To: design team
Subject: kick-off, confined space dredging robot

Drain contractors still send people into pipes and sumps to dig out silt. They want a tethered robot that goes in instead, loosens the deposit and sends it to the suction pump on their truck. We plan to build 30 a year.

**Where it works**
- Round pipes of 450 to 500 mm bore, dry or flooded, up to 20 m from the opening.
- Sumps and pits along the way. The digging end must lift and dip by at least 20 degrees.
- It goes in through a 600 mm round opening, lowered on a rope. Without hoses it may be 1,750 mm long and weigh 130 kg.

**What it must do**
- Pass 50 cubic metres of slurry an hour, with stones up to 20 mm. Such stones must not jam the machine either.
- Break up packed silt, and hold 10 kg of it at the digging edge.
- Travel at 10 m/min, forwards and backwards.
- Survive being hauled back by its tail with 4 kN.
- Show the operator the digging end. Everything electrical must be sealed to IP68.

**What the truck provides**
- Oil at 16 MPa and 40 l/min, with all the valves.
- Water at 20 MPa and 30 l/min.
- 12 V, 2 A.
- A suction hose with a G 3 female end, at up to 0.9 bar of vacuum.

Crews strip and wash the machine themselves with ordinary hand tools, often beside the road.

We have the shop of any special-machine builder, with machining, plate work, welding and painting. Our suppliers cover castings, forgings, mouldings, rubber, springs, printed parts, electronics and hydraulics.

## Design

**What a 450 mm bore leaves**

The smallest pipe sets the cross-section. A running gear 250 mm wide stands on its two outer edges, which puts the pipe's centre √(225² − 125²) = 187 mm above its underside and the crown at 412 mm. Running gear, suction line and hoses must all share that height.

At 50 m³/h the line should keep silt moving and still pass 20 mm stones. A 3 inch pipe, 82.5 mm inside, gives 2.6 m/s. The narrowest place, 66 mm, gives 4.1 m/s. The line runs along the top with its axis at 312 mm.

**One belt or two**

Two belts would let the robot turn, but in a pipe the wall steers it. The track motor with its shaft is 200 mm long, and the robot is only 274 mm over its side plates. A second motor would take scarce room and buy nothing in a pipe. I use one bought rubber belt, 250 mm wide and 252 mm high, with most of the motor inside its loop.

Taking the robot at 1,120 N and a friction coefficient of 0.7, the belt can push about 800 N. At the 103 mm cord radius that needs 82 N m. The 160 cm³ orbital motor gives 300 N m at 14 MPa, so grip sets the limit. At 3 l/min the sprocket turns 18.75 times a minute and moves 648 mm a turn, which is 12 m/min.

**A frame the belt can leave**

The belt is endless. Supports for the suction pipe on both sides would trap it, so stay and bulkhead stand on the right plate alone. That plate is 6 mm and welded to two cross tubes. The 8 mm left plate is bolted on.

If someone lifts the robot by its pipe, 1,120 N acts 144 mm from the middle of the stay's upright. On its 28 × 12 mm section that gives 103 MPa, which S235 carries.

For 30 robots a year, laser-cut plates and sawn tubes locate each other for welding by tongues, notches and spigots. Castings would need patterns for little gain.

**Stones in the track**

A 20 mm stone between belt and wheel asks for about 16 mm more belt. The idler therefore sits in a fork that can yield 9 mm, which frees 18 mm. Two springs hold it with 1 kN each as fitted and 2 kN each at full travel. Two M12 jack screws push the fork up to 25 mm forward to take up 50 mm of belt. Screwed back, they let it slide 70 mm to the rear to release the belt.

Four rollers carry the lower run. Idler and rollers turn on sealed 6004 bearings behind a lip seal and a greased labyrinth. Stay and bulkhead plates pass 28 mm over the lugs.

**Pitching the head**

The lip is 468 mm ahead of the pitch axis. Ten kilograms of silt there ask for 46 N m, and the head's own weight for an estimated 42. A 25 mm cylinder would be strong enough, but its rod and pins would work in silt, and the head would still need a hinge.

A bought helical rotary actuator gives 260 N m at 16 MPa and carries the head on its own bearings. Its counterbalance valve holds the load. It moves 25 degrees each way.

About 420 N under the lip would lift the robot's nose. Full pressure could exceed that, since 260 N m / 0.468 m is 556 N. A 6 MPa relief in the lowering line, on the truck, limits the press to about 300 N with the head's weight included.

**Suction across a moving joint**

The line lies 172 mm above the pitch axis, so its length changes by 3 mm a degree. That is 120 mm over the 40 degrees asked for. A bight in the hose has only 70 mm of free height between belt and crown. At the hose's 200 mm bend radius it gains about 28 mm.

So a short hose does the bending and a slip tube behind it takes up the length, with 75 mm of travel out and 80 mm in. The stainless tube is ground and hard-chromed. It runs on PTFE strips behind a scraper, with a wiper outside.

**Loosening and gathering**

A 20 cm³ orbital motor turns three pitched blades over the scoop. It takes 17 l/min, so all motors together need about 20 of the truck's 40 l/min. If one blade jams at its tip with 35 N m on the shaft, its root sees about 145 MPa from a purely tangential push, and up to 320 MPa if a stone presses squarely on its sloping face. Wear steel of 450 HB yields at about 1,200 MPa, which leaves room for softening by the weld, and it suits the grit too.

Blade tips stay 25 mm from the scoop's walls, so a 20 mm stone passes. The scoop narrows towards the slanted mouth of the riser, and a rotating jet uses the truck's water.

Two guide wheels run 18 mm clear of a flat floor and touch only where it rises under the nose.

**Seeing under water**

Camera and lamp have equal turned stainless housings, each with a 5 mm glass on an O-ring. The lamp dips 30 degrees to light the scoop. Both together draw about 0.5 A at 12 V.

**Hoses, cables and recovery**

Six unions and two sealed feed-throughs sit on plates at the rear. The track motor's two hoses end at its own ports, within reach from the right. So the umbilical comes off without opening the robot. A steel rope takes its drag. Over the pitch axis the agitator's hoses and the drain hang in measured bights, and the water hose slides through a guide.

A two-leg bridle pulls on a hole in each plate's tail. With 4 kN and the legs at 30 degrees, each leg pulls inwards with 1,155 N. Acting 146 mm from a 112 × 6 mm section of the right plate, that would give 250 MPa, more than the 235 MPa yield of S235. A 20 mm spreader bar between the tails takes this force instead.

**Assembly and service**

Weld and paint the frame and head first. Fit rollers, fork, track motor and sprocket, then work the belt on from the left with the fork slid back. The nose follows with its actuator and camera, then the left plate and the spreader. Tension the belt through the side windows. The head, suction joint and hoses come last. For a belt change the spreader and the left plate come off and the fork slides back.

**Check against the brief**

- **Bore of 450 to 500 mm:** met at the nominal bore with the head level, but tightly. In 450 mm the hose guide clears the pipe's wall by 6 mm and its ties' heads by about 3. The pipe's tolerance, a stepped joint or silt under the belt can use that up, so the guide must come lower when the hoses are laid out anew. The ties' tails are cut flush with the heads, since 18 mm would touch it. The water hose's loop stands wider than that pipe and is pressed in by its wall, close to the 70 mm bend limit of a DN13 hose. At 20 MPa that is too little margin, so the robot's water hose is DN10, with a limit of 50 mm. It runs in a wear sleeve, and the guide's mouth is 16 mm wide to hold the thinner hose. It costs the jet a little pressure.
- **Lift and dip of 20 degrees:** met in sumps, with 25 each way, of which the stop named under the stones will leave 20 downwards. Missed in a 450 mm pipe, where the guide or its ties meet the crown after 1 or 2 degrees of lift. No small change cures that, so we must ask the buyer whether 20 degrees in sumps will do. In 500 mm the riser allows about 22, but the water hose's loop meets the wall from about 10 and must yield, which is to be tested.
- **600 mm opening:** met. Hanging by its tail, the robot measures about 400 × 400 mm with the water loop, 565 mm across corners.
- **Length:** met, 1,560 of 1,750 mm.
- **Mass:** estimated at 100 to 115 of the 130 kg allowed, to be weighed.
- **Speed:** met, 12 m/min either way against 10.
- **50 m³/h at 20 m:** to be tested. The bore gives 2.6 m/s, but how much of the 0.9 bar the hose and the lift to the truck use up must be worked out first.
- **Reach of 20 m:** to be tested. In a dry pipe the water in the suction hose alone weighs 91 kg. At a friction coefficient of 0.7 it takes 625 of the belt's 800 N, and hose and umbilical come on top. In a flooded pipe buoyancy takes grip from the belt. Both cases must be worked out before release, and the hoses need skids or rollers if the belt falls short.
- **20 mm stones:** met in the suction line and between blades and scoop. Missed on top of the belt near its middle, where the suction pipe passes 15 mm over the lugs and the slip joint's socket 12 mm. The rear pipe and slip joint must rise by 10 mm, which leaves 25 and 22. The short hose must be 20 mm longer, or it bends to about 170 mm at full dip, below its limit of 200, and the slip joint must sit 20 mm further back, or the tube's collar strikes the gland before full lift. Met above the blades, which turn 21 mm under their motor's shelf on a 42 mm hub, where one of 30 mm would leave 9. The screws in shelf and hub are sunk, so 21 mm are left under the hub too. At full dip the blade tips come level with the lip and may strike a hard pit floor. At 20 degrees they stay about 7 mm above it, so a stop must end the dip there, which is to be tested. To be tested between belt and wheels, where the fork frees 18 mm of belt and a stone needs 16.
- **Packed silt:** to be tested.
- **10 kg on the scoop:** met, 88 of 260 N m.
- **4 kN haul:** to be proof-loaded.
- **View and IP68:** to be tested.
- **Truck supplies:** met for oil (20 of 40 l/min), current (0.5 of 2 A) and the G 3 thread. The jet nozzle is rated for the water's 20 MPa, and its hose and fittings are ordered to match. The suction hose is rated for 0.9 bar of vacuum, but the slip joint's tightness is to be tested.
- **Hand tools:** met for belt, head, scoop and hoses, which come free by undoing screws, clamps and cable ties. The pressed-in bearings and seals need a workshop, but they stay in for washing.

Two weak spots remain. The robot can't steer itself in an open chamber. That would take a second belt, so the buyer must say whether crews can line it up from outside. And a flat lip in a round pipe leaves a sliver of silt up to 35 mm deep, which only the jet and the suction can reach. How much of it they clear is to be tested, and if too much stays, the scoop needs a curved lip.

The model that follows doesn't have the dip's stop yet, nor the higher pipe and the lower hose guide, since the bulkhead, the ties and all hoses beside the pipe must be laid out anew with them. These changes, the open sums and the buyer's answers hold up its release.

design.py (build123d, millimetres) builds the pieces and their assembly, and ends with product, the parts list, where each made piece names the folder of its shop programs. Its other words: bodies: what moves as one, the first standing still; joins: how the copies of a body hold; joints: a tree, each at 0 in the pose drawn; stops: copies that meet at the end of a range; couples: gears, screws, belts and cables; rolls: how it runs on the floor; springs: their two ends; cables: drawn only; order: each copy with the way it comes from, and how far; show: about six seconds of the product at work; along: threaded on before the wire is fixed; digs: goes into the ground; carries: the load of its use; yearly: how many are made in a year; spec: the ratings, loads, sizes and flows of such a product; drives: what moves each axis; tools: tool points with their payload; tolerances: datums, sizes and fits that matter, by piece. Part 1 of 4:

FILE: design.py
"""Confined space dredging robot: one rubber track under a 3 inch suction line, with a scoop and an agitator on a head that pitches.

x points right, y to the rear and z up; the scoop is at the front, toward -y.
"""
from math import acos, atan2, cos, hypot, pi, radians, sin, sqrt, tan

from build123d import *


# Rubber track 250 x 72 x 26
BELT_W, LINK_PITCH, LINKS, TEETH = 250, 72, 26, 9
WHEEL_R, CARCASS_T, LUG_H = 97, 14, 15
LUG_W, LUG_TOP_W, LUG_SKEW, LUG_GAP = 32, 18, 26, 12
HORN_X, HORN_W, HORN_H, HORN_L = 15, 12, 12, 30  # guide horns
WINDOW_W, WINDOW_L = 17, 36  # drive holes
CORD_R = TEETH * LINK_PITCH / (2 * pi)
AXLE_Z = WHEEL_R + CARCASS_T + LUG_H
IDLER_Y = 555
WHEELBASE = (LINKS - TEETH) * LINK_PITCH / 2
SPROCKET_Y = IDLER_Y + WHEELBASE

# Track frame
SIDE_X, SIDE_LOW, SIDE_TOP = 130, 45, 205
SIDE_T, LEFT_T = 6, 8  # the left plate is only bolted, and thicker; it also balances the track motor
CROSS_W, CROSS_WALL, CROSS_R = 50, 4, 8  # cross tubes
CROSS_AT = [(880, AXLE_Z), (1020, 170)]
CAP_T, CAP_SPIGOT, CAP_SPIGOT_D, TONGUE_L, NOTCH_DEPTH, WELD_PLAY = 9, 3, 41, 4, 2, 0.4  # what locates the frame's pieces for welding
CROSS_L, TONGUE_W = 2 * SIDE_X - CAP_T, CROSS_W - 2 * CROSS_R
MOUNT_X, MOUNT_T, MOUNT_R, MOUNT_SKIM, MOUNT_SEAT = 13, 12, 72, 1, 68  # motor plate
MAST_Y, MAST_W, MAST_TOP = 1090, 80, 310
SHACKLE_AT, SHACKLE_D, SHACKLE_EDGE = (1316, 150), 14, 20  # behind the belt and level with the centre of mass, for 1 t shackles with 11 mm pins
GRIP_AT, SLING_AT, SLING_L, SLING_W = (1180, 255), (665, 178), 60, 20  # hole for the umbilical's grip, and sling slots over the centre of mass
SPREADER_AT, SPREADER_D, SPREADER_THREAD = (SHACKLE_AT[0], 182), 20, 18  # it holds the two eyes apart against the bridle's legs, and ties the tails together
OVER_BELT = 2 * AXLE_Z + 28  # what crosses the belt lets 20 mm stones pass on top of the lugs
STAY_Y, STAY_T, STAY_W, STAY_TOE, STAY_TOP = 700, 12, 28, 6, 310  # front stay of the suction pipe
TRACK_PILOT_D, TRACK_BOLT_PITCH, TRACK_SHAFT_D, TRACK_KEY_W = 82.55, 106.4, 25, 8  # SAE A two-bolt face
TRACK_FACE_X = MOUNT_X + MOUNT_T - MOUNT_SKIM
TRACK_PORT_Z, TRACK_PORT_PITCH, TRACK_PORT_FACE = -84, 38, 46
SPROCKET_T, TOOTH_R, TOOTH_ROOT_W, TOOTH_TIP_W = 12, 114, 30, 12
HUB_SPIGOT_D, HUB_FLANGE_D, HUB_FLANGE_T, HUB_BOSS_D, HUB_L, HUB_PCD, HUB_SCREWS = 50, 96, 12, 46, 41, 74, 6

# Rollers, idler and tension fork
BEARING_BORE, BEARING_D, BEARING_W, SEAL_BORE, SEAL_W = 20, 42, 12, 25, 7  # bearing 6004 and seal 25 x 42 x 7
SEAT_D, SEAT_DEPTH, HUB_BORE, IDLER_BORE = 41.98, 25, 32, 36  # N7 seat
END_FLOAT = 0.4  # a wheel's inner rings stand this much further apart than its shoulders: the first bearing is pressed home, the second on both its rings until the inner one stops
WHEEL_X, SHOULDER_LIMIT = -END_FLOAT / 2, 0.1
SEAL_AT, SEAL_LAND, SHIELD_D, SHIELD_T, SHIELD_GAP = 13, 9, 50, 2, 0.5  # the seal lies behind a labyrinth
ROLLER_D, ROLLER_L, WAIST_D, WAIST_L = 66, 120, 40, 48
ROLLER_YS = [740 + 90 * k for k in range(4)]
ROLLER_Z = AXLE_Z - WHEEL_R + ROLLER_D / 2
IDLER_HUB_D, IDLER_HUB_L, RIM_W, RIM_T, RIM_X, DISC_T, DISC_X = 52, 200, 70, 4, 26, 4, 48
AXLE_D, SLEEVE_D, END_GAP = 25, 26, 0.5
AXLE_RING_BORE, AXLE_RING_CORD, AXLE_GROOVE_D, AXLE_GROOVE_W, AXLE_GROOVE_AT = 17.5, 1.5, 17.7, 2, 4  # O-ring under each sleeve
FORK_Y, FORK_T, FORK_H, FORK_PLAY, FORK_BAR_D, STUD_L = 760, 8, 50, 1, 30, 29  # inside the belt
FORK_X, BAR_X = SIDE_X - FORK_PLAY - FORK_T, SIDE_X - 0.2
SLACKEN, TIGHTEN, JACK_X, JACK_L, JACK_FLAT = 70, 25, 90, 180, 13  # travel of the fork and its jack screws: forward it takes up 50 mm of belt, 2.7 %
SPANNER_L, SPANNER_H = 80, 64
FORK_WINDOW_H, FORK_WEB = 24, 14  # silt falls out through the legs
YOKE_T, YOKE_H, YOKE_TAB, SCRAPER_GAP = 10, 44, 24, 3
SPRING_D, SPRING_WIRE, SPRING_COILS, SPRING_FREE, RECOIL = 42, 7, 5, 85, 9  # 2 kN together as fitted and 4 kN at full recoil
SPRING_SEAT_T, SPRING_GUIDE_D, SPRING_GUIDE_L, STEM_D, STEM_L = 3, 27, 12, 10, 6
YOKE_Y = IDLER_Y + WHEEL_R + SCRAPER_GAP
SPRING_Y = YOKE_Y + YOKE_T + SPRING_SEAT_T
SPRING_L = FORK_Y - JACK_FLAT - SPRING_SEAT_T - SPRING_Y

# Nose, guide wheels and pitch actuator
PIVOT_Y, PIVOT_Z, PITCH_RANGE = 305, 140, 25
BEAM_Y, BEAM_T, BEAM_LOW, BEAM_TOP, BEAM_HALF = 365, 15, 68, 190, 62  # behind the actuator
BEAM_END_LOW, BEAM_SCREW_ZS, BEAM_DOWEL_ZS, DOWEL_D, DOWEL_L, DOWEL_IN, DOWEL_HOLE = 80, (90, 135, 180), (110, 160), 8, 20, 13, 15
DOWEL_SLOT_W, DOWEL_SLOT_L = DOWEL_D + 0.03, DOWEL_D + 1  # the upper dowel's slot takes up the scatter of the dowels' distance
BEAM_WINDOW_X, BEAM_WINDOW_W, BEAM_WINDOW_H = 76, 36, 64
ACTUATOR_D, ACTUATOR_LEFT, ACTUATOR_RIGHT, ACTUATOR_SEAMS = 115, -124, 57, (-114, -99, -95, -78, -73, -36)
FOOT_XS, FOOT_PITCH, LIFT_PORT_XS, LIFT_PORT_FACE = (-20, 32), 60, (-20, 14), 55
FLANGE_D, FLANGE_PCD, FLANGE_SCREWS, FLANGE_PILOT_D = 104, 80, 8, 40
GUIDE_D, GUIDE_W, GUIDE_X, GUIDE_Y, GUIDE_Z = 64, 26, 75, 228, 50  # they run 18 mm clear of the floor, so that the belt keeps the whole weight
GUIDE_AXLE_D, GUIDE_AXLE_L, GUIDE_THREAD, GUIDE_SCREW_X, TRAY_T, TRAY_FRONT = 22, 240, 17, 48, 8, 195
GUIDE_BORE, GUIDE_BEARING_D, GUIDE_BEARING_W, SPACER_D, SPACER_L = 12, 28, 8, 16, 6  # bearing 6001
GUIDE_SHOULDER = GUIDE_X + (GUIDE_W - SPACER_L) / 2 - GUIDE_BEARING_W

# Suction line, 3 inch
PIPE_D, PIPE_WALL, SPINE_Z, RISER_Y = 88.9, 3.2, 312, 12
MOUTH_Z, MOUTH_ANGLE = 58, 30  # slanted inlet
ELBOW_END, REAR_PIPE_Y, REAR_PIPE_L, NIPPLE_L = 95, 655, 595, 75
SUCTION_D, SUCTION_BORE, TAIL_BORE, TAIL_COLLAR, TAIL_L, TAIL_SPIGOT = 90, 76, 68, 12, 75, 6  # hose tails
TAIL_GROOVES, TAIL_GROOVE_W, TAIL_GROOVE_D = (20, 40, 60), 4, 74
G3_D, G3_PITCH, G3_L = 87.88, 2.309, 36  # G 3 pipe thread
SLIP_Y, SLIP_D, SLIP_BORE, SLIP_L, SLIP_TAIL, SLIP_GROOVES, SLIP_COLLAR_D, SLIP_COLLAR = 403, 70, 66, 318, 50, (11, 35), 80, 4  # the slip joint takes up the head's pitch
SLIP_GROUND_D = SLIP_D - 0.1  # with its chrome the stem is a 70 f7 rod, as the guide strips and seals want it
SLIP_GLAND_D, SLIP_GLAND_L, SLIP_PLAY, SLIP_SOCKET_D, SLIP_SOCKET_L = 90, 110, 1, 95, 5  # the tube never touches the gland's bore
WIPER_D, WIPER_W = 80, 7
# The gland's grooves, as (depth from its mouth, width, diameter): two guide rings, the O-ring, a grease chamber and the scraper
RING_GROOVES, SEAL_GROOVE, GREASE_GROOVE, SCRAPER_GROOVE = [(at, 9.7, 73) for at in (10, 69)], (23, 4, 75.8), (31, 35, 80), (82, 5, 78)
SLIP_RING_CORD, GUIDE_RING_W, GUIDE_RING_GAP, SCRAPER_W, SCRAPER_LAND, SCRAPER_LAND_D = 3.5, 9.5, 2, 8, 2, 74
SLIP_RATE = round(radians(SPINE_Z - PIVOT_Z), 1)  # mm for each degree of pitch
SLIP_OUT, SLIP_IN = 75, 80  # the tube's travel at the full dip and the full lift; collar and scraper leave room beyond it for a hose that is cut long or short
SUCTION_Y, SUCTION_END = ELBOW_END + TAIL_COLLAR, SLIP_Y + SLIP_TAIL
CLAMP_YS, REAR_CLAMP_YS = [SUCTION_Y + 14, SUCTION_Y + 66], [SLIP_Y + z + TAIL_GROOVE_W / 2 for z in SLIP_GROOVES]

# Head
ARM_X, ARM_T, ARM_FRONT, ARM_LOW, ARM_TOP = 72, 10, 110, 128, 200
GUSSET_T, GUSSET_ZS, GUSSET_REAR = 6, (134, 184), 225
STIR_Y, STIR_Z, STIR_D, STIR_L = -142, 100, 60, 106
STIR_PILOT_D, STIR_PCD, STIR_SHAFT_D, STIR_KEY_W, STIR_SHAFT_L = 31.5, 45, 16, 5, 37  # face of the 60 mm orbital motor
STIR_PORT_Z, STIR_PORT_PITCH, STIR_PORT_FACE = 93, 30, 30
SHELF_T, SHELF_HALF, SHELF_NOSE = 8, 30, 31
SHELF_PILOT, SHELF_BORE, SHELF_CSK_D = 5.5, 29, 13.44  # under the motor's pilot the bore is narrower, which leaves a wall beside the countersinks
ROTOR_D, ROTOR_NECK_D, ROTOR_NECK_L, ROTOR_L, ROTOR_TOP = 42, 28, 7, 42, 92
ROTOR_SINK_D, ROTOR_SINK = 26, 12  # the end screw lies inside the hub, so that 20 mm stones pass under it
BLADES, BLADE_R, BLADE_ROOT_W, BLADE_TIP_W, BLADE_T, BLADE_PITCH, BLADE_TURN = 3, 84, 24, 16, 6, 35, 16
BLADE_ROOT_R, BLADE_SLOT_W = 18, BLADE_T + 0.3  # each blade is welded into a slot of the hub
BLADE_AT = ROTOR_L - 11.5  # 20 mm stones pass between blades and shelf
LOCK_WASHER_T = 2.2  # the rotor is keyed and turns both ways, so its end screw is wedge-locked
SCOOP_Z, SCOOP_T, SCOOP_BEND_R, LIP_Y, LIP_HALF, FLARE = 25, 4, 4, -163, 120, 20
LIP_L, LIP_LAND, LIP_BEVEL, WALL_FRONT_H, WALL_REAR_H = 10, 1, 40, 31, 56
PAD_T, PAD_W, PAD_LOW, PAD_TOP, PAD_SCREW_X, PAD_SCREW_ZS = 10, 72, 34, GUSSET_ZS[0], 24, (47, 75)  # the pad reaches up to the lower gusset
BACK_T, BACK_TOP = 6, 90
PAD_Y = RISER_Y + PIPE_D / 2
BACK_Y = PAD_Y + PAD_T + BACK_T
SCOOP_REAR = BACK_Y + SCOOP_T
NOZZLE_X, NOZZLE_Z, NOZZLE_DIP, NOZZLE_FEED_DIP, NOZZLE_LUG_T, NOZZLE_LUG_W = 67, 297, 20, 28, 6, 36
NOZZLE_PORT, NOZZLE_NUT_T, NOZZLE_GAP, NOZZLE_SEAL_T = 16, 8, 1.5, 1.5  # a lock nut holds the elbow in the lug, and the nozzle tightens on a copper ring alone
NOZZLE_AT = NOZZLE_LUG_T + NOZZLE_NUT_T + NOZZLE_GAP
NOZZLE_STUD = NOZZLE_AT + NOZZLE_PORT - NOZZLE_SEAL_T

# Camera and lamp: two pods of one build
POD_D, POD_BORE, POD_L, POD_FLAT = 76, 46, 58, 36
POD_PCD, POD_SCREWS, POD_TURN = 68, 6, 15
BEZEL_D, BEZEL_T, GLASS_D, GLASS_T, BEZEL_CBORE_D, BEZEL_CBORE_DEPTH = 80, 10, 58, 5, 7.5, 4
ORING_BORE, ORING_CORD, GROOVE_W, GROOVE_DEPTH = 51, 2, 2.7, 1.5
GASKET_BORE, GASKET_T, GASKET_ROOM = 47, 1, 0.8  # cushion between glass and bezel
LID_T, LID_SPIGOT, STACK_PCD, PILLAR_L, BOARD_D, BOARD_T, PLUG_H = 8, 3, 32, 25, 44, 1.6, 5.7
LEDS, LED_PCD, LED_TURN, LENS_HOLE_D, RING_SCREW_PITCH, RING_Z, RING_PLUG_X = 8, 33, 22.5, 11, 19, 46, 10
SINK_T, SINK_BORE, SINK_PAD_T, LAMP_LEDS, LAMP_PCD, LAMP_TURN = 12.5, 14, 0.5, 3, 25, 30
BRACKET_T, BRACKET_W, BRACKET_REACH, BRACKET_LEG, BRACKET_SCREW_PITCH, POST_SCREW_PITCH, POST_T = 3, 50, 58, 72, 12, 44, 6
BRACKET_CORNER, POD_FLAT_L = 4, BRACKET_W + 1
CAMERA_AT, LAMP_AT = (-115, 287, 272), (112, 100, 262)  # middle of the bezel's face, with the pod level
LAMP_DIP = 30  # the lamp shines under the water hose onto the scoop and the floor ahead of it

# Hose fittings, 24 degree cone: hose, bore, thread, nut across flats, nut length, ferrule, ferrule length, tube, bend radius
SMALL, MEDIUM, LARGE = (13, 6, 14, 17, 16, 18, 36, 9, 14), (17, 9, 18, 22, 18, 22, 40, 12, 18), (21, 12, 22, 27, 21, 27, 46, 15, 22)
CONE_L, ENGAGED, HEX_T, HOSE_IN = 12, 10, 8, 25  # inside the fittings
G18, G14, G38, G12 = (9.73, 0.907), (13.16, 1.337), (16.66, 1.337), (20.96, 1.814)  # G 1/8 to G 1/2: diameter and pitch
DRAIN_NECK = 12
LINES = {"lift a": MEDIUM, "lift b": MEDIUM, "stir a": SMALL, "stir b": SMALL, "drain": LARGE, "water": MEDIUM, "track a": SMALL, "track b": SMALL}
WATER_SLEEVE_D = 21  # the water hose runs in a wear sleeve from end to end

# Rear bulkhead: three wings on the suction pipe, each with two unions a spanner's width apart
WING_Y, TAIL_WING_Y, WING_T, WING_ROOT, WING_EDGE = 1120, 1225, 8, 36, 20
PORTS = {"lift a": (-64, WING_Y, 350, SMALL), "lift b": (-106, WING_Y, 336, SMALL), "stir a": (72, TAIL_WING_Y, 299, LARGE), "stir b": (116, TAIL_WING_Y, 299, LARGE),
         "drain": (106, WING_Y, 336, SMALL), "water": (62, WING_Y, 354, LARGE)}  # x, y, z, and the hose that goes on in the umbilical
PASSES, PASS_D, GROMMET_BORE, GROMMET_D, GROMMET_LIP = {"stir a": (68, 299), "stir b": (108, 299)}, 22, 15, 26, 2  # the agitator's hoses pass the right wing in grommets
SOCKETS, SOCKET_D, SOCKET_COLLAR, SOCKET_END, PLUG_IN, PLUG_L, LEAD_D = {"camera": (-112, 296), "lamp": (-72, 296)}, 12, 6, 11, 9, 38, 6

# Where each hose lies about the suction hose's axis (x, z), at the ties
FRONT_BUNDLE = {"drain": (26, 50), "water": (50, 68)}
MIDDLE_BUNDLE = {"water": (43, 37), "drain": (63, 25), "lift a": (-68, 14), "lift b": (-55, 2), "camera": (-66, -6), "lamp": (-49, -11), "stir a": (53, -3), "stir b": (52, 11)}
REAR_BUNDLE = {"water": (33, 45), "drain": (54, 38), "lift a": (-18, 51), "lift b": (-36, 40), "camera": (-48, 4), "lamp": (-48, -4), "stir a": (52, -3), "stir b": (51, 11)}
SLANT_ROOM = 2  # the hoses come into the middle ties aslant
CUFF_ROUNDS = [(50, 68, 14), (60, 28, 15)]  # the room that the loose tie behind the cuff leaves the water hose and the drain: x, z and radius
FRONT_TIE_YS, CUFF_TIE_Y, MIDDLE_TIE_YS, REAR_TIE_YS, TIE_W, TIE_T, THIN_TIE_D = (134, 152), 206, (552, 564), (745, 762), 7.6, 1.6, 2.5
HOSE_GUIDE_D, HOSE_GUIDE_BORE, HOSE_GUIDE_MOUTH, HOSE_GUIDE_L = 36, 25, 16, 30  # the water hose slides in a guide under the front ties
EYE_ROD, EYE_R, EYE_LEG, RISER_EYES = 5, 10, 10, [(280, 0), (218, 15)]  # welded eyes for ties; on the riser's front as (z, turn to the right)
ARM_EYE, PLATE_EYE_AT = (165, 160), 0.25  # y and z on the arm, and the share of the right plate's sloping edge: these two hold the agitator's hoses on either side of the pitch axis

EDGE_BREAK = 0.3  # chamfer on the turned pipe ends, and round the side plates' outlines and cut-outs on both faces; the small plates are tumbled
COARSE = {2: 0.4, 3: 0.5, 4: 0.7, 5: 0.8, 6: 1, 8: 1.25, 10: 1.5, 12: 1.75, 16: 2}
CLEARANCE = {2: 2.2, 3: 3.4, 4: 4.5, 5: 5.5, 6: 6.6, 8: 9, 10: 11, 12: 13.5, 16: 17}
TAP_DRILL = {3: 2.5, 4: 3.3, 5: 4.2, 6: 5, 8: 6.8, 10: 8.5, 12: 10.2}
ON_FLOOR, HANGING = (Align.CENTER, Align.CENTER, Align.MIN), (Align.CENTER, Align.CENTER, Align.MAX)


# ---------------------------------------------------------------- sketches and features that many pieces share

def half_section(points):
    """The half section of a round piece about z, from (radius, z)."""
    return Plane.XZ * Face(Wire.make_polygon(points))


def both_ends(half):
    """A section that is the same at both ends, from the points of its upper half."""
    return half_section(half + [(r, -z) for r, z in reversed(half)])


def contour(points, radius=0):
    """A plate's outline; a corner is (x, y), or (x, y, radius) if it has a radius of its own."""
    face = Face(Wire.make_polygon([p[:2] for p in points]))
    for x, y, r in [(*p, radius)[:3] for p in points]:
        if r:
            face = face.fillet_2d(r, [face.vertices().sort_by_distance((x, y))[0]])
    return face if face.normal_at().Z > 0 else -face


def drill_depth(d, depth):
    """How deep the core hole of a blind thread goes."""
    return depth + 2 * COARSE[d]


def blind_hole(d, depth):
    """From z = 0 downward, with the drill's point."""
    return Solid.revolve(half_section([(0, 0), (d / 2, 0), (d / 2, -depth), (0, -depth - d / 2 / tan(radians(59)))]), 360, Axis.Z)


def tapped_hole(d, depth):
    """A blind thread from z = 0 downward, with its core hole and drill point."""
    core, floor = TAP_DRILL[d] / 2, drill_depth(d, depth)
    return Solid.revolve(half_section([(0, 0), (d / 2, 0), (d / 2, -depth), (core, -depth), (core, -floor), (0, -floor - core / tan(radians(59)))]), 360, Axis.Z)


def rims(part, *corners):
    """The circular edges of a round piece at these corners (radius, z) of its half section."""
    return [edge for edge in part.edges().filter_by(GeomType.CIRCLE) if any(edge.distance_to((r, 0, z)) < 0.01 for r, z in corners)]


def round_bar(d, low, high):
    return Solid.make_cylinder(d / 2, high - low, Plane.XY.offset(low))


def hexagon(flats, low, high):
    """A hexagon bar with both ends chamfered at 30 degrees."""
    corner = flats / sqrt(3)
    land, drop = 0.47 * flats, (corner + 0.1 - 0.47 * flats) * tan(radians(30))
    bar = Solid.extrude(Face(Wire.make_polygon([(corner * cos(k * pi / 3), corner * sin(k * pi / 3), low) for k in range(6)])), (0, 0, high - low))
    return bar & Solid.revolve(half_section([(0, low), (land, low), (corner + 0.1, low + drop), (corner + 0.1, high - drop), (land, high), (0, high)]), 360, Axis.Z)


def on_circle(pcd, count, start=0):
    return [(pcd / 2 * cos(radians(start + 360 * k / count)), pcd / 2 * sin(radians(start + 360 * k / count))) for k in range(count)]


def facing(origin, z_dir, x_dir=None):
    """A place whose z axis points along z_dir."""
    return Location(Plane(origin, x_dir or ((0, 1, 0) if abs(z_dir[0]) > 0.9 else (1, 0, 0)), z_dir))


# ---------------------------------------------------------------- track frame

NOSE_HOLES, NOSE_DOWELS = ([(BEAM_Y + BEAM_T / 2, z) for z in zs] for zs in (BEAM_SCREW_ZS, BEAM_DOWEL_ZS))
LOWER_DOWEL, UPPER_DOWEL = NOSE_DOWELS
SIDE_NOSE = [(450, SIDE_TOP, 40), (BEAM_Y - 6, BEAM_TOP + 5, 10), (BEAM_Y - 6, BEAM_END_LOW - 5, 10), (500, SIDE_LOW, 40)]
SIDE_TAIL = [(SHACKLE_AT[0] + SHACKLE_EDGE, z, 15) for z in (SHACKLE_AT[1] - SHACKLE_EDGE, SPREADER_AT[1] + SHACKLE_EDGE)]


def side_plate_holes():
    """Slots and holes of both side plates; the sketch's x is the robot's y."""
    with BuildSketch() as holes:
        with Locations([(y + (SLACKEN - TIGHTEN) / 2, AXLE_Z) for y in (IDLER_Y, FORK_Y)]):
            SlotCenterToCenter(SLACKEN + TIGHTEN, CLEARANCE[16])
        with Locations([(y, ROLLER_Z) for y in ROLLER_YS] + [SPREADER_AT]):
            Circle(CLEARANCE[10] / 2)
        with Locations((CROSS_AT[0][0] + CROSS_W / 2 + CROSS_WALL + SPANNER_L / 2, AXLE_Z)):  # spanner window for a jack screw and its lock nut
            RectangleRounded(SPANNER_L, SPANNER_H, 12)
        with Locations(NOSE_HOLES):
            Circle(CLEARANCE[8] / 2)
        with Locations(LOWER_DOWEL):  # reamed H7: it locates the nose
            Circle(DOWEL_D / 2)
        with Locations(UPPER_DOWEL):  # milled, and pointing at the lower dowel: its flanks carry the head's moment
            SlotOverall(DOWEL_SLOT_L, DOWEL_SLOT_W, rotation=90)
        with Locations(SHACKLE_AT):  # a two-leg bridle lowers the robot plumb through a manhole and pulls it back straight
            Circle(SHACKLE_D / 2)
        with Locations(SLING_AT):  # two webbing slings lift it level
            SlotOverall(SLING_L, SLING_W)
    return holes.sketch


def make_left_side_plate():
    with BuildPart() as plate:
        with BuildSketch():
            add(contour([*SIDE_NOSE, (1080, SIDE_LOW, 40), *SIDE_TAIL, (SPROCKET_Y, SIDE_TOP)]))
            add(side_plate_holes(), mode=Mode.SUBTRACT)
            with Locations(CROSS_AT):
                Circle(CLEARANCE[10] / 2, mode=Mode.SUBTRACT)
        extrude(amount=LEFT_T)
    return plate.part


RIGHT_WINDOWS = [(458, 130, 100, 84), (663, 100, 50, 62)]  # y, z, length and height: they lighten the motor's side


def make_right_side_plate():
    """It arches over the track motor and rises to the bulkhead."""
    arch, opening = AXLE_Z + MOUNT_R, CROSS_AT[1][0] + 55
    with BuildPart() as plate:
        with BuildSketch():
            add(contour([*SIDE_NOSE, (opening, SIDE_LOW), (opening, arch, 30), (SPROCKET_Y + 88, arch, 20), (SHACKLE_AT[0] - SHACKLE_EDGE, SIDE_TAIL[0][1], 15), *SIDE_TAIL,
                         (MAST_Y + MAST_W, MAST_TOP), (MAST_Y + 10, MAST_TOP), (MAST_Y - 10, 258, 30), (985, SIDE_TOP + 20, 40), (945, SIDE_TOP, 40)], 12))
            add(side_plate_holes(), mode=Mode.SUBTRACT)
            with Locations(CROSS_AT):  # the cross tubes' tongues
                Rectangle(TONGUE_W + WELD_PLAY, CROSS_W + 2 * WELD_PLAY, mode=Mode.SUBTRACT)
            with Locations(GRIP_AT):
                Circle(SHACKLE_D / 2, mode=Mode.SUBTRACT)
            for y, z, length, height in RIGHT_WINDOWS:
                with Locations((y, z)):
                    RectangleRounded(length, height, 15, mode=Mode.SUBTRACT)
        extrude(amount=SIDE_T)
    return plate.part


NOTCH_AT, NOTCH_W = SIDE_X - CAP_T + MOUNT_X + MOUNT_T / 2, MOUNT_T + WELD_PLAY


def make_cross_tube():
    """Along z from the cap: two tongues go into the right plate, and a notch takes the motor plate. The jack screws cross the front tube, and the same holes drain the rear one."""
    with BuildPart() as tube:
        with BuildSketch():
            RectangleRounded(CROSS_W, CROSS_W, CROSS_R)
            RectangleRounded(CROSS_W - 2 * CROSS_WALL, CROSS_W - 2 * CROSS_WALL, CROSS_R - CROSS_WALL, mode=Mode.SUBTRACT)
        extrude(amount=CROSS_L + TONGUE_L)
        with Locations([(side * (TONGUE_W + CROSS_W) / 2, 0, CROSS_L) for side in (-1, 1)]):
            Box(CROSS_W, CROSS_W, TONGUE_L, align=ON_FLOOR, mode=Mode.SUBTRACT)
        with Locations((CROSS_W / 2, 0, NOTCH_AT)):
            Box(2 * NOTCH_DEPTH, CROSS_W, NOTCH_W, mode=Mode.SUBTRACT)
        with Locations([(0, 0, SIDE_X - CAP_T + x) for x in (-JACK_X, JACK_X)]):
            Cylinder(CLEARANCE[12] / 2, CROSS_W, rotation=(0, 90, 0), mode=Mode.SUBTRACT)
    return tube.part


def make_tube_cap():
    with BuildPart() as cap:
        with BuildSketch():
            RectangleRounded(CROSS_W - 4, CROSS_W - 4, CROSS_R - 2)
        extrude(amount=CAP_T)
        Cylinder(CAP_SPIGOT_D / 2, CAP_T + CAP_SPIGOT, align=ON_FLOOR)
        Hole(10 / 2)
    return cap.part


def make_motor_plate():
    """The motor's seat is milled on the loose plate, over 50 mm from the nearest seam. The plate goes from the rear into the notches of both cross tubes and bears under the rear one;
    a mandrel in the pilot holds the seat square to the frame while it is welded from both sides."""
    (front, front_z), (rear, rear_z) = ((y + CROSS_W / 2 - NOTCH_DEPTH, z - CROSS_W / 2) for y, z in CROSS_AT)
    back, low, top = SPROCKET_Y + MOUNT_R - 10, AXLE_Z - MOUNT_R, AXLE_Z + MOUNT_R
    with BuildPart() as plate:
        extrude(contour([(front, front_z), (rear, front_z, 40), (SPROCKET_Y - 30, low, 40), (back, low, 60), (back, top, 60), (rear, top), (rear, rear_z, 3), (front, rear_z)]), amount=MOUNT_T)
        with Locations((SPROCKET_Y, AXLE_Z, MOUNT_T - MOUNT_SKIM)):
            Box(2 * MOUNT_SEAT, 3 * MOUNT_R, MOUNT_T, align=ON_FLOOR, mode=Mode.SUBTRACT)
            CounterSinkHole(TRACK_PILOT_D / 2, TRACK_PILOT_D / 2 + 0.5, counter_sink_angle=90)  # SAE A pilot
            with Locations(on_circle(TRACK_BOLT_PITCH, 2, 90)):
                Hole(12 / 2)
    return plate.part


def wing(points, names, holes=()):
    """A bulkhead plate, coped to the suction pipe, with the holes of these lines' unions and further ones as (x, z, diameter)."""
    with BuildSketch() as sketch:
        add(contour(points))
        with Locations((0, SPINE_Z)):
            Circle(PIPE_D / 2 + 0.2, mode=Mode.SUBTRACT)
        for x, z, d in [(PORTS[name][0], PORTS[name][2], LINES[name][2] + 0.5) for name in names] + list(holes):
            with Locations((x, z)):
                Circle(d / 2, mode=Mode.SUBTRACT)
    return sketch.sketch


def make_left_wing():
    (inner, _, inner_z, _), (outer, _, outer_z, _) = PORTS["lift a"], PORTS["lift b"]
    outline = [(-WING_ROOT, OVER_BELT), (outer - WING_EDGE, OVER_BELT, 10), (outer - WING_EDGE, outer_z + WING_EDGE - 6, 15), (inner, inner_z + WING_EDGE, 15), (-WING_ROOT, inner_z + WING_EDGE - 6, 8)]
    with BuildPart() as plate:
        extrude(wing(outline, ("lift a", "lift b"), [(x, z, SOCKET_D + 0.5) for x, z in SOCKETS.values()]), amount=WING_T)
    return plate.part


def make_right_wing():
    (inner, _, inner_z, _), outer_z = PORTS["water"], PORTS["drain"][2]
    outline = [(WING_ROOT, OVER_BELT), (SIDE_X, OVER_BELT), (SIDE_X, outer_z + WING_EDGE - 6, 15), (inner + 10, inner_z + WING_EDGE, 15), (WING_ROOT, inner_z + WING_EDGE, 15)]
    with BuildPart() as plate:
        extrude(wing(outline, ("water", "drain"), [(x, z, PASS_D) for x, z in PASSES.values()]), amount=WING_T)
    return plate.part


def make_tail_wing():
    """It carries the agitator's two unions, below the other lines and behind them"""
    x, _, z, _ = PORTS["stir b"]
    with BuildPart() as plate:
        extrude(wing([(WING_ROOT, OVER_BELT), (x + 16, OVER_BELT, 12), (x + 16, 2 * z - OVER_BELT, 12), (WING_ROOT, 2 * z - OVER_BELT)], ("stir a", "stir b")), amount=WING_T)
    return plate.part


def make_pipe_stay():
    """It reaches over the belt to the suction pipe. Its foot is a rib down the whole right plate, and hands the pipe's moment to the fork bar and the first roller's axle beside it."""
    face, outer, toe = SIDE_X + SIDE_T, SIDE_X + STAY_W, SIDE_LOW + STAY_TOE
    with BuildPart() as stay:
        with BuildSketch():
            add(contour([(WING_ROOT, OVER_BELT), (SIDE_X, OVER_BELT, 20), (SIDE_X, SIDE_TOP), (face, SIDE_TOP), (face, toe), (face + STAY_TOE, toe, 3), (outer, SIDE_TOP, 20), (outer, STAY_TOP, 45), (WING_ROOT, STAY_TOP - 12)]))
            with Locations((0, SPINE_Z)):
                Circle(PIPE_D / 2 + 0.2, mode=Mode.SUBTRACT)
        extrude(amount=STAY_T)
    return stay.part


def make_spreader():
    """It is screwed between the two tails once the belt is on."""
    with BuildPart() as bar:
        Cylinder(SPREADER_D / 2, 2 * SIDE_X)
        chamfer(bar.edges().filter_by(GeomType.CIRCLE), 0.5)
        with Locations([facing((0, 0, side * SIDE_X), (0, 0, side)) for side in (-1, 1)]):
            add(tapped_hole(10, SPREADER_THREAD), mode=Mode.SUBTRACT)
    return bar.part


# ---------------------------------------------------------------- sprocket, idler, rollers and tension fork

def make_sprocket():
    with BuildPart() as wheel:
        with BuildSketch():
            Circle(WHEEL_R)
            with PolarLocations(0, TEETH):
                add(contour([(WHEEL_R - 8, -TOOTH_ROOT_W / 2 - 2), (TOOTH_R, -TOOTH_TIP_W / 2, 4), (TOOTH_R, TOOTH_TIP_W / 2, 4), (WHEEL_R - 8, TOOTH_ROOT_W / 2 + 2)]))
            Circle(HUB_SPIGOT_D / 2 + 0.15, mode=Mode.SUBTRACT)
            with PolarLocations(68, HUB_SCREWS, 30):  # silt falls through
                Circle(16, mode=Mode.SUBTRACT)
        extrude(amount=SPROCKET_T)
        with PolarLocations(HUB_PCD / 2, HUB_SCREWS):
            Hole(CLEARANCE[8] / 2)
    return wheel.part


def keyway(shaft_d, width):
    """DIN 6885: how far a hub's keyway reaches from the axis."""
    return shaft_d / 2 + {5: 2.3, 8: 3.3}[width]


def make_sprocket_hub():
    """The spigot's face at z = 0 stops on the shoulder of the motor's shaft."""
    bore, flange_top = TRACK_SHAFT_D / 2, SPROCKET_T + HUB_FLANGE_T
    with BuildPart() as hub:
        revolve(half_section([(bore + 0.5, 0), (HUB_SPIGOT_D / 2 - 1, 0), (HUB_SPIGOT_D / 2, 1), (HUB_SPIGOT_D / 2, SPROCKET_T), (HUB_FLANGE_D / 2 - 1, SPROCKET_T), (HUB_FLANGE_D / 2, SPROCKET_T + 1),
                              (HUB_FLANGE_D / 2, flange_top - 1), (HUB_FLANGE_D / 2 - 1, flange_top), (HUB_BOSS_D / 2, flange_top), (HUB_BOSS_D / 2, HUB_L - 1), (HUB_BOSS_D / 2 - 1, HUB_L), (bore, HUB_L), (bore, 0.5)]), Axis.Z)
        Box(keyway(TRACK_SHAFT_D, TRACK_KEY_W), TRACK_KEY_W, HUB_L, align=(Align.MIN, Align.CENTER, Align.MIN), mode=Mode.SUBTRACT)
        with PolarLocations(HUB_PCD / 2, HUB_SCREWS):
            Hole(8 / 2)
    return hub.part


def bearing_seat(length, bore=HUB_BORE):
    """The inside of one end of a wheel: seat for bearing and seal, lead-in, and the shoulder behind them."""
    end = length / 2
    return [(SEAT_D / 2 + 0.8, end), (SEAT_D / 2, end - 1.5), (SEAT_D / 2, end - SEAT_DEPTH), (bore / 2, end - SEAT_DEPTH)]


def make_roller():
    """The waist lets the belt's guide horns pass."""
    r, end = ROLLER_D / 2, ROLLER_L / 2
    with BuildPart() as roller:
        revolve(both_ends([(WAIST_D / 2, WAIST_L / 2), (r, WAIST_L / 2), (r, end - 2), (r - 2, end), *bearing_seat(ROLLER_L)]), Axis.Z)
    return roller.part


def make_idler_hub():
    r, end = IDLER_HUB_D / 2, IDLER_HUB_L / 2
    with BuildPart() as hub:
        revolve(both_ends([(r, end - 1), (r - 1, end), *bearing_seat(IDLER_HUB_L, IDLER_BORE)]), Axis.Z)
    return hub.part


def make_idler_disc():
    with BuildPart() as disc:
        with BuildSketch():
            Circle(WHEEL_R - RIM_T - 0.15)
            Circle(IDLER_HUB_D / 2 + 0.2, mode=Mode.SUBTRACT)
            with PolarLocations(60, 5):
                Circle(22, mode=Mode.SUBTRACT)
        extrude(amount=DISC_T)
    return disc.part


def make_idler_rim():
    with BuildPart() as rim:
        Cylinder(WHEEL_R, RIM_W, align=ON_FLOOR)
        Hole(WHEEL_R - RIM_T)
    return rim.part


AXLE_THREAD = 22


def collar_end(wheel_l):
    """From the middle of an axle to the face that stops an inner ring."""
    return (wheel_l + END_FLOAT) / 2 - SEAT_DEPTH


def wheel_axle(wheel_l, span):
    """A fixed axle: a collar between the inner rings, a seat and an O-ring's groove for each, and a thread in each end."""
    collar, end, seat = collar_end(wheel_l), span - END_GAP, BEARING_BORE / 2
    with BuildPart() as axle:
        revolve(both_ends([(AXLE_D / 2, collar), (seat, collar), (seat, collar + BEARING_W - 0.5), (seat - 0.1, collar + BEARING_W + 0.5), (seat - 0.1, end - 1), (seat - 1.1, end), (0, end)]), Axis.Z)
        with Locations([(0, 0, side * (collar + BEARING_W + AXLE_GROOVE_AT)) for side in (-1, 1)]):
            add(round_bar(AXLE_D, -AXLE_GROOVE_W / 2, AXLE_GROOVE_W / 2) - round_bar(AXLE_GROOVE_D, -AXLE_GROOVE_W / 2, AXLE_GROOVE_W / 2), mode=Mode.SUBTRACT)
        with Locations(facing((0, 0, end), (0, 0, 1)), facing((0, 0, -end), (0, 0, -1))):
            add(tapped_hole(10, AXLE_THREAD), mode=Mode.SUBTRACT)
    return axle.part


def make_roller_axle():
    return wheel_axle(ROLLER_L, SIDE_X)


def make_idler_axle():
    return wheel_axle(IDLER_HUB_L, FORK_X)


SEAL_SLEEVE_L, SEAL_RELIEF = SEAT_DEPTH - BEARING_W + SHIELD_GAP + SHIELD_T, 1.5


def make_seal_sleeve(stock=0):
    """Hardened, with its land and bore ground (stock: what is left on them for grinding). It clamps the inner ring at z = 0; its stepped flange forms a grease-packed labyrinth with the wheel's end."""
    bore, land, neck, flange, step = BEARING_BORE / 2 - stock, SEAL_BORE / 2 + stock, SEAL_BORE / 2 - 0.3, BEARING_D / 2 - SHIELD_GAP, SEAL_SLEEVE_L - SHIELD_T
    with BuildPart() as sleeve:
        revolve(half_section([(bore, 1.2 + 2.4 * stock), (BEARING_BORE / 2 + 0.5, 0), (SEAL_BORE / 2 - 0.5, 0), (land, 1.5 + 3 * stock), (land, SEAL_LAND - SEAL_RELIEF), (neck, SEAL_LAND - SEAL_RELIEF), (neck, SEAL_LAND),
                              (flange - 0.5, SEAL_LAND), (flange, SEAL_LAND + 0.5), (flange, step), (SHIELD_D / 2, step), (SHIELD_D / 2, SEAL_SLEEVE_L - 0.5), (SHIELD_D / 2 - 0.5, SEAL_SLEEVE_L), (bore, SEAL_SLEEVE_L)]), Axis.Z)
        fillet([edge for edge in sleeve.edges().filter_by(GeomType.CIRCLE) if edge.distance_to((flange, 0, step)) < 0.01], 0.5)
    return sleeve.part


def sleeve_length(wheel_l, span):
    return span - (collar_end(wheel_l) + BEARING_W + SEAL_SLEEVE_L)


def axle_sleeve(wheel_l, span):
    """A spacer from the seal sleeve to the plate."""
    with BuildPart() as sleeve:
        Cylinder(SLEEVE_D / 2, sleeve_length(wheel_l, span), align=ON_FLOOR)
        chamfer(sleeve.edges().filter_by(GeomType.CIRCLE), 0.5)
        Hole(BEARING_BORE / 2)
    return sleeve.part


def make_roller_sleeve():
    return axle_sleeve(ROLLER_L, SIDE_X)


def make_idler_sleeve():
    return axle_sleeve(IDLER_HUB_L, FORK_X)


def make_fork_leg():
    """Its slot slides on the bar: the rear end holds the springs' preload, and the front end stops the recoil."""
    with BuildPart() as leg:
        with BuildSketch():
            SlotCenterPoint(((IDLER_Y + FORK_Y) / 2, AXLE_Z), (FORK_Y, AXLE_Z), FORK_H)
            with Locations((IDLER_Y, AXLE_Z)):
                Circle(CLEARANCE[10] / 2 - 0.25, mode=Mode.SUBTRACT)
            with Locations((YOKE_Y + YOKE_T / 2 + 0.2, AXLE_Z)):
                Rectangle(YOKE_T + 0.4, YOKE_TAB + 0.3, mode=Mode.SUBTRACT)
            with Locations((FORK_Y - RECOIL / 2, AXLE_Z)):
                SlotOverall(FORK_BAR_D + RECOIL, FORK_BAR_D + 0.6, mode=Mode.SUBTRACT)
            for front, rear in ((IDLER_Y + SLEEVE_D / 2, YOKE_Y), (YOKE_Y + YOKE_T, FORK_Y - RECOIL - FORK_BAR_D / 2)):
                with Locations(((front + rear) / 2, AXLE_Z)):
                    SlotOverall(rear - front - 2 * FORK_WEB, FORK_WINDOW_H, mode=Mode.SUBTRACT)
        extrude(amount=FORK_T)
    return leg.part


def make_fork_yoke():
    """The recoil springs press its tabs into the legs, and it scrapes the idler's rims."""
    with BuildPart() as yoke:
        with BuildSketch():
            Rectangle(2 * FORK_X, YOKE_H)
            Rectangle(2 * (FORK_X + FORK_T), YOKE_TAB)
            with Locations((-JACK_X, 0), (JACK_X, 0)):
                Circle(STEM_D / 2 + 0.1, mode=Mode.SUBTRACT)
        extrude(amount=YOKE_T)
    return yoke.part


def make_spring_seat():
    """The stem below z = 0 sits in the yoke or the bar, and the spigot guides the spring."""
    stem, r, guide, top = STEM_D / 2 - 0.1, SPRING_D / 2, SPRING_GUIDE_D / 2, SPRING_SEAT_T + SPRING_GUIDE_L
    with BuildPart() as seat:
        revolve(half_section([(0, -STEM_L), (stem - 1, -STEM_L), (stem, 1 - STEM_L), (stem, 0), (r, 0), (r, SPRING_SEAT_T), (guide, SPRING_SEAT_T), (guide, top - 2), (guide - 2, top), (0, top)]), Axis.Z)
    return seat.part


def make_recoil_spring():
    """At full recoil the pair gives the belt 18 mm, which lets a 20 mm stone pass under it."""
    return make_ring(SPRING_D - 2 * SPRING_WIRE, SPRING_D, SPRING_L)


JACK_FLAT_L, SPRING_FLAT_L, STUD_PLAIN, STEM_HOLE = 24, SPRING_D + 2, 4, STEM_L + 1


def make_fork_bar():
    """Its M16 ends clamp it to the side plates; the jack screws push on its rear flats, and the recoil springs stand on its front ones."""
    r, end = FORK_BAR_D / 2, BAR_X + STUD_L
    with BuildPart() as bar:
        revolve(both_ends([(r, BAR_X - 0.5), (r - 0.5, BAR_X), (16 / 2, BAR_X), (16 / 2, end - 1.5), (16 / 2 - 1.5, end), (0, end)]), Axis.Z)
        with Locations([facing((JACK_FLAT, 0, z), (1, 0, 0)) for z in (-JACK_X, JACK_X)]):
            Box(FORK_BAR_D, JACK_FLAT_L, r, align=ON_FLOOR, mode=Mode.SUBTRACT)
        with Locations([facing((-JACK_FLAT, 0, z), (-1, 0, 0)) for z in (-JACK_X, JACK_X)]):
            Box(FORK_BAR_D, SPRING_FLAT_L, r, align=ON_FLOOR, mode=Mode.SUBTRACT)
            add(blind_hole(STEM_D, STEM_HOLE), mode=Mode.SUBTRACT)
    return bar.part


# ---------------------------------------------------------------- nose and guide wheels

BEAM_THREAD, FOOT_CSK_D = 22, 22.4
FOOT_HOLES = [(x, PIVOT_Z + side * FOOT_PITCH / 2) for x in FOOT_XS for side in (-1, 1)]


def make_nose_beam():
    """z = 0 is its rear face, where the actuator's screws are sunk."""
    half = [(BEAM_HALF - 6, BEAM_LOW), (BEAM_HALF + 10, BEAM_END_LOW, 15), (SIDE_X, BEAM_END_LOW), (SIDE_X, BEAM_TOP)]
    with BuildPart() as beam:
        with BuildSketch():
            add(contour(half + [(-p[0], *p[1:]) for p in reversed(half)]))
            with Locations([(side * BEAM_WINDOW_X, (BEAM_END_LOW + BEAM_TOP) / 2) for side in (-1, 1)]):
                RectangleRounded(BEAM_WINDOW_W, BEAM_WINDOW_H, 10, mode=Mode.SUBTRACT)
        extrude(amount=BEAM_T)
        with Locations([facing((x, z, 0), (0, 0, -1)) for x, z in FOOT_HOLES]):
            CounterSinkHole(CLEARANCE[10] / 2, FOOT_CSK_D / 2, counter_sink_angle=90)
        for zs, hole in ((BEAM_SCREW_ZS, tapped_hole(8, BEAM_THREAD)), (BEAM_DOWEL_ZS, blind_hole(DOWEL_D, DOWEL_HOLE))):
            with Locations([facing((side * SIDE_X, z, BEAM_T / 2), (side, 0, 0)) for side in (-1, 1) for z in zs]):
                add(hole, mode=Mode.SUBTRACT)
    return beam.part


def make_wheel_tray():
    rear = BEAM_Y + BEAM_T + 6
    with BuildPart() as tray:
        with BuildSketch():
            with Locations((0, (TRAY_FRONT + rear) / 2)):
                RectangleRounded(2 * BEAM_HALF, rear - TRAY_FRONT, 6)
            with Locations((-GUIDE_SCREW_X, GUIDE_Y), (GUIDE_SCREW_X, GUIDE_Y)):
                Circle(CLEARANCE[8] / 2, mode=Mode.SUBTRACT)
        extrude(amount=TRAY_T)
    return tray.part


GUIDE_FLAT = BEAM_LOW - TRAY_T - GUIDE_Z
GUIDE_BARREL = BEAM_HALF + 4


def make_guide_axle():
    r, seat, end = GUIDE_AXLE_D / 2, GUIDE_BORE / 2, GUIDE_AXLE_L / 2
    with BuildPart() as axle:
        revolve(both_ends([(r, GUIDE_BARREL - 1), (r - 1, GUIDE_BARREL), (SPACER_D / 2, GUIDE_BARREL), (SPACER_D / 2, GUIDE_SHOULDER), (seat, GUIDE_SHOULDER), (seat, end - 1.2), (seat - 1.2, end), (0, end)]), Axis.Z)
        with Locations((GUIDE_FLAT, 0, 0)):
            Box(r, GUIDE_AXLE_D, GUIDE_AXLE_L, align=(Align.MIN, Align.CENTER, Align.CENTER), mode=Mode.SUBTRACT)
        with Locations([(0, 0, z) for z in (-GUIDE_SCREW_X, GUIDE_SCREW_X)]):
            Cylinder(8 / 2, GUIDE_AXLE_D + 2, rotation=(0, 90, 0), mode=Mode.SUBTRACT)
    return axle.part


GUIDE_CROWN, GUIDE_SEAT_D, GUIDE_WEB_BORE, GUIDE_WEB = 9, 27.92, 24, SPACER_L - END_FLOAT


def make_guide_wheel():
    seat, end = GUIDE_SEAT_D / 2, GUIDE_W / 2
    with BuildPart() as wheel:
        revolve(both_ends([(GUIDE_D / 2, end), (seat + 0.8, end), (seat, end - 0.8), (seat, GUIDE_WEB / 2), (GUIDE_WEB_BORE / 2, GUIDE_WEB / 2)]), Axis.Z)
        fillet(wheel.edges().filter_by(GeomType.CIRCLE).group_by(SortBy.RADIUS)[-1], GUIDE_CROWN)
    return wheel.part


def make_wheel_spacer():
    with BuildPart() as spacer:
        Cylinder(SPACER_D / 2, SPACER_L, align=ON_FLOOR)
        Hole(GUIDE_BORE / 2 + 0.1)
    return spacer.part


def pod_middle(at):
    """y of the middle of a pod's housing, and so of its bracket."""
    return at[1] + BEZEL_T + POD_L / 2

def post_holes(at, dip=0):
    return [(pod_middle(at) + y, at[2] + z) for y, z in on_circle(POST_SCREW_PITCH, 2, 90 + dip)]


def post(at, foot, dip=0):
    """An upright that carries a pod's bracket."""
    y, top = pod_middle(at), at[2] + POD_FLAT + BRACKET_T
    with BuildSketch() as sketch:
        add(contour([(y + BRACKET_W / 2, top, 4), (y - BRACKET_W / 2, top, 4), *foot]))
        with Locations(post_holes(at, dip)):
            Circle(6 / 2, mode=Mode.SUBTRACT)
    return sketch.sketch


def make_camera_post():
    """Its foot hooks over the top edge of the nose beam."""
    front = pod_middle(CAMERA_AT) - BRACKET_W / 2
    with BuildPart() as plate:
        extrude(post(CAMERA_AT, [(front, 222, 8), (BEAM_Y - 14, BEAM_TOP + 2, 10), (BEAM_Y - 8, BEAM_TOP - 18), (BEAM_Y, BEAM_TOP - 18), (BEAM_Y, BEAM_TOP), (BEAM_Y + BEAM_T, BEAM_TOP), (BEAM_Y + BEAM_T, 225, 20)]), amount=POST_T)
    return plate.part


def make_lamp_post():
    y, foot = pod_middle(LAMP_AT), GUSSET_ZS[1] + GUSSET_T
    with BuildPart() as plate:
        extrude(post(LAMP_AT, [(y - BRACKET_W / 2, foot), (y + BRACKET_W / 2, foot)], LAMP_DIP), amount=POST_T)
    return plate.part


# ---------------------------------------------------------------- suction line and head

def pipe(start, end, start_angle=0, end_angle=0):
    """A length of 3 inch pipe along z, its ends sawn at these angles about x."""
    with BuildPart() as length:
        with BuildSketch(Plane.XY.offset(start - PIPE_D)):
            Circle(PIPE_D / 2)
            Circle(PIPE_D / 2 - PIPE_WALL, mode=Mode.SUBTRACT)
        extrude(amount=end - start + 2 * PIPE_D)
        split(bisect_by=Plane.XY.offset(start).rotated((start_angle, 0, 0)), keep=Keep.TOP)
        split(bisect_by=Plane.XY.offset(end).rotated((end_angle, 0, 0)), keep=Keep.BOTTOM)
    return length.part


def make_riser():
    return pipe(0, SPINE_Z - MOUTH_Z, -MOUTH_ANGLE, -45)


def make_elbow_pipe():
    return pipe(0, ELBOW_END - RISER_Y, 45)


def make_rear_pipe():
    return pipe(0, REAR_PIPE_L)


PIPE_SPIGOT_D = PIPE_D - 2 * PIPE_WALL - 0.5


def make_hose_tail():
    """Its spigot is welded into the pipe, which ends at z = 0; the hose goes over its grooved end."""
    r, bore, end = SUCTION_BORE / 2, TAIL_BORE / 2, TAIL_COLLAR + TAIL_L
    with BuildPart() as tail:
        revolve(half_section([(bore + 4, -TAIL_SPIGOT), (PIPE_SPIGOT_D / 2 - 0.5, -TAIL_SPIGOT), (PIPE_SPIGOT_D / 2, 0.5 - TAIL_SPIGOT), (PIPE_SPIGOT_D / 2, 0), (PIPE_D / 2, 0), (PIPE_D / 2, TAIL_COLLAR), (r, TAIL_COLLAR),
                              (r, end - 4), (r - 1.5, end), (bore, end), (bore, 2)]), Axis.Z)
        chamfer(rims(tail, (PIPE_D / 2, 0), (PIPE_D / 2, TAIL_COLLAR), (bore, end)), EDGE_BREAK)
        for z in TAIL_GROOVES:  # the clamp presses the hose into these grooves
            with Locations((0, 0, TAIL_COLLAR + z)):
                add(round_bar(SUCTION_D, 0, TAIL_GROOVE_W) - round_bar(TAIL_GROOVE_D, 0, TAIL_GROOVE_W), mode=Mode.SUBTRACT)
    return tail.part


SLIP_STEM = SLIP_TAIL + SLIP_COLLAR


def make_slip_tube(stock=0):
    """The hose is clamped on its grooved end at z = 0, and pushes it into the gland or draws it out as the head pitches.
    Its stem is ground (stock: what is left on it for that) and hard-chromed, with a black top layer, so that sand doesn't score it."""
    r, bore, tail = SLIP_GROUND_D / 2 + stock, SLIP_BORE / 2, SUCTION_BORE / 2
    with BuildPart() as tube:
        revolve(half_section([(bore + 2, 0), (tail - 1.5, 0), (tail, 4), (tail, SLIP_TAIL), (SLIP_COLLAR_D / 2, SLIP_TAIL), (SLIP_COLLAR_D / 2, SLIP_STEM), (r, SLIP_STEM), (r, SLIP_L - 4 - 4 * stock),
                              (SLIP_D / 2 - 1, SLIP_L), (bore, SLIP_L), (bore, SLIP_TAIL)]), Axis.Z)
        chamfer(rims(tube, (bore + 2, 0), (SLIP_COLLAR_D / 2, SLIP_TAIL), (SLIP_COLLAR_D / 2, SLIP_STEM)), EDGE_BREAK)
        with Locations([(0, 0, z) for z in SLIP_GROOVES]):
            add(round_bar(SUCTION_D, 0, TAIL_GROOVE_W) - round_bar(TAIL_GROOVE_D, 0, TAIL_GROOVE_W), mode=Mode.SUBTRACT)
    return tube.part


def make_slip_gland():
    """Its socket is welded over the pipe, which ends at z = 0. Under that seam it is opened to the pipe's bore; a scraper faces the slurry there, and a wiper the outside."""
    r, bore, seat, end, socket = SLIP_GLAND_D / 2, (SLIP_D + SLIP_PLAY) / 2, WIPER_D / 2, SLIP_GLAND_L, (PIPE_D + 0.5) / 2
    relief, land, back = PIPE_D / 2 - PIPE_WALL, SCRAPER_LAND_D / 2, end - SCRAPER_GROOVE[0] - SCRAPER_GROOVE[1]
    with BuildPart() as gland:
        revolve(half_section([(relief, 0), (socket, 0), (socket, 0.5 - SLIP_SOCKET_L), (socket + 0.5, -SLIP_SOCKET_L), (SLIP_SOCKET_D / 2, -SLIP_SOCKET_L), (SLIP_SOCKET_D / 2, SLIP_SOCKET_L), (r, SLIP_SOCKET_L), (r, end - 1), (r - 1, end),
                              (seat + 0.5, end), (seat, end - 1), (seat, end - WIPER_W), (bore + 0.5, end - WIPER_W), (bore, end - WIPER_W - 0.5),
                              (bore, back), (land, back), (land, back - SCRAPER_LAND), (relief, back - SCRAPER_LAND - (relief - land))]), Axis.Z)
        chamfer(rims(gland, (SLIP_SOCKET_D / 2, -SLIP_SOCKET_L), (SLIP_SOCKET_D / 2, SLIP_SOCKET_L)), EDGE_BREAK)
        for at, width, d in (*RING_GROOVES, SEAL_GROOVE, GREASE_GROOVE, SCRAPER_GROOVE):
            add(round_bar(d, end - at - width, end - at), mode=Mode.SUBTRACT)
    return gland.part


def make_hose_guide():
    """A bell-mouthed ring on a saddle, about the suction hose's axis. The water hose is snapped in through its mouth; the front ties hold the guide and never squeeze the hose."""
    (x, y), r, bore, end = FRONT_BUNDLE["water"], HOSE_GUIDE_D / 2, HOSE_GUIDE_BORE / 2, HOSE_GUIDE_L / 2
    with BuildPart() as guide:
        with BuildSketch():
            add(contour([(x - 12, y - 4), (30, 26), (40, 10), (x + 15, y - 8)]))
            Circle(SUCTION_D / 2, mode=Mode.SUBTRACT)
            with Locations(FRONT_BUNDLE["drain"]):
                Circle(LINES["drain"][0] / 2 + 3.5, mode=Mode.SUBTRACT)
        extrude(amount=end, both=True)
        with BuildSketch(Plane.XZ):
            with BuildLine():
                Polyline((bore + 4, end), (0, end), (0, -end), (bore + 4, -end))
                ThreePointArc((bore + 4, -end), (bore, 0), (bore + 4, end))
            make_face()
        bell_mouth = revolve(axis=Axis.Z, mode=Mode.PRIVATE)
        with Locations((x, y)):
            add(Solid.revolve(both_ends([(r, end - 2), (r + 1.5, end - 2), (r + 1.5, end), (0, end)]), 360, Axis.Z))  # the two rims keep the ties on
            add(bell_mouth, mode=Mode.SUBTRACT)
            Box(HOSE_GUIDE_D, HOSE_GUIDE_MOUTH, HOSE_GUIDE_L, rotation=(0, 0, 160), align=(Align.MIN, Align.CENTER, Align.CENTER), mode=Mode.SUBTRACT)
    return guide.part


NIPPLE_D, NIPPLE_BORE, NIPPLE_RELIEF = 94, 76, 6


def make_suction_nipple():
    """G 3 male thread for the suction hose."""
    neck, r = NIPPLE_L - G3_L, G3_D / 2
    with BuildPart() as nipple:
        revolve(half_section([(NIPPLE_BORE / 2, -TAIL_SPIGOT), (PIPE_SPIGOT_D / 2 - 0.5, -TAIL_SPIGOT), (PIPE_SPIGOT_D / 2, 0.5 - TAIL_SPIGOT), (PIPE_SPIGOT_D / 2, 0), (NIPPLE_D / 2 - 2, 0), (NIPPLE_D / 2, 2),
                              (NIPPLE_D / 2, neck - 1), (NIPPLE_D / 2 - 1, neck), (r - 2, neck), (r - 2, neck + NIPPLE_RELIEF), (r, neck + NIPPLE_RELIEF), (r, NIPPLE_L - 2), (r - 2, NIPPLE_L), (NIPPLE_BORE / 2, NIPPLE_L)]), Axis.Z)
        chamfer(rims(nipple, (NIPPLE_BORE / 2, -TAIL_SPIGOT), (NIPPLE_BORE / 2, NIPPLE_L), (r, neck + NIPPLE_RELIEF)), EDGE_BREAK)
    return nipple.part


def make_head_arm():
    r = FLANGE_D / 2
    with BuildPart() as arm:
        with BuildSketch():
            add(contour([(PIVOT_Y - 23, PIVOT_Z - r + 6), (PIVOT_Y + 6, PIVOT_Z + r - 0.4), (GUSSET_REAR + 10, ARM_TOP), (ARM_FRONT, ARM_TOP, 6), (ARM_FRONT, ARM_LOW, 6), (GUSSET_REAR - 10, ARM_LOW, 30)]))  # the hollow clears the right guide wheel
            with Locations((PIVOT_Y, PIVOT_Z)):
                Circle(r)
                Circle(FLANGE_PILOT_D / 2 + 0.15, mode=Mode.SUBTRACT)
                with PolarLocations(FLANGE_PCD / 2, FLANGE_SCREWS, 22.5):
                    Circle(CLEARANCE[8] / 2, mode=Mode.SUBTRACT)
        extrude(amount=ARM_T)
    return arm.part


def make_arm_gusset():
    with BuildPart() as gusset:
        with BuildSketch():
            add(contour([(54, RISER_Y + 4, 3), (ARM_X, ARM_FRONT + 6), (ARM_X, GUSSET_REAR), (36, GUSSET_REAR, 10), (-38, RISER_Y + 44, 10), (-38, RISER_Y + 4)]))
            with Locations((0, RISER_Y)):
                Circle(PIPE_D / 2 + 0.2, mode=Mode.SUBTRACT)
        extrude(amount=GUSSET_T)
    return gusset.part
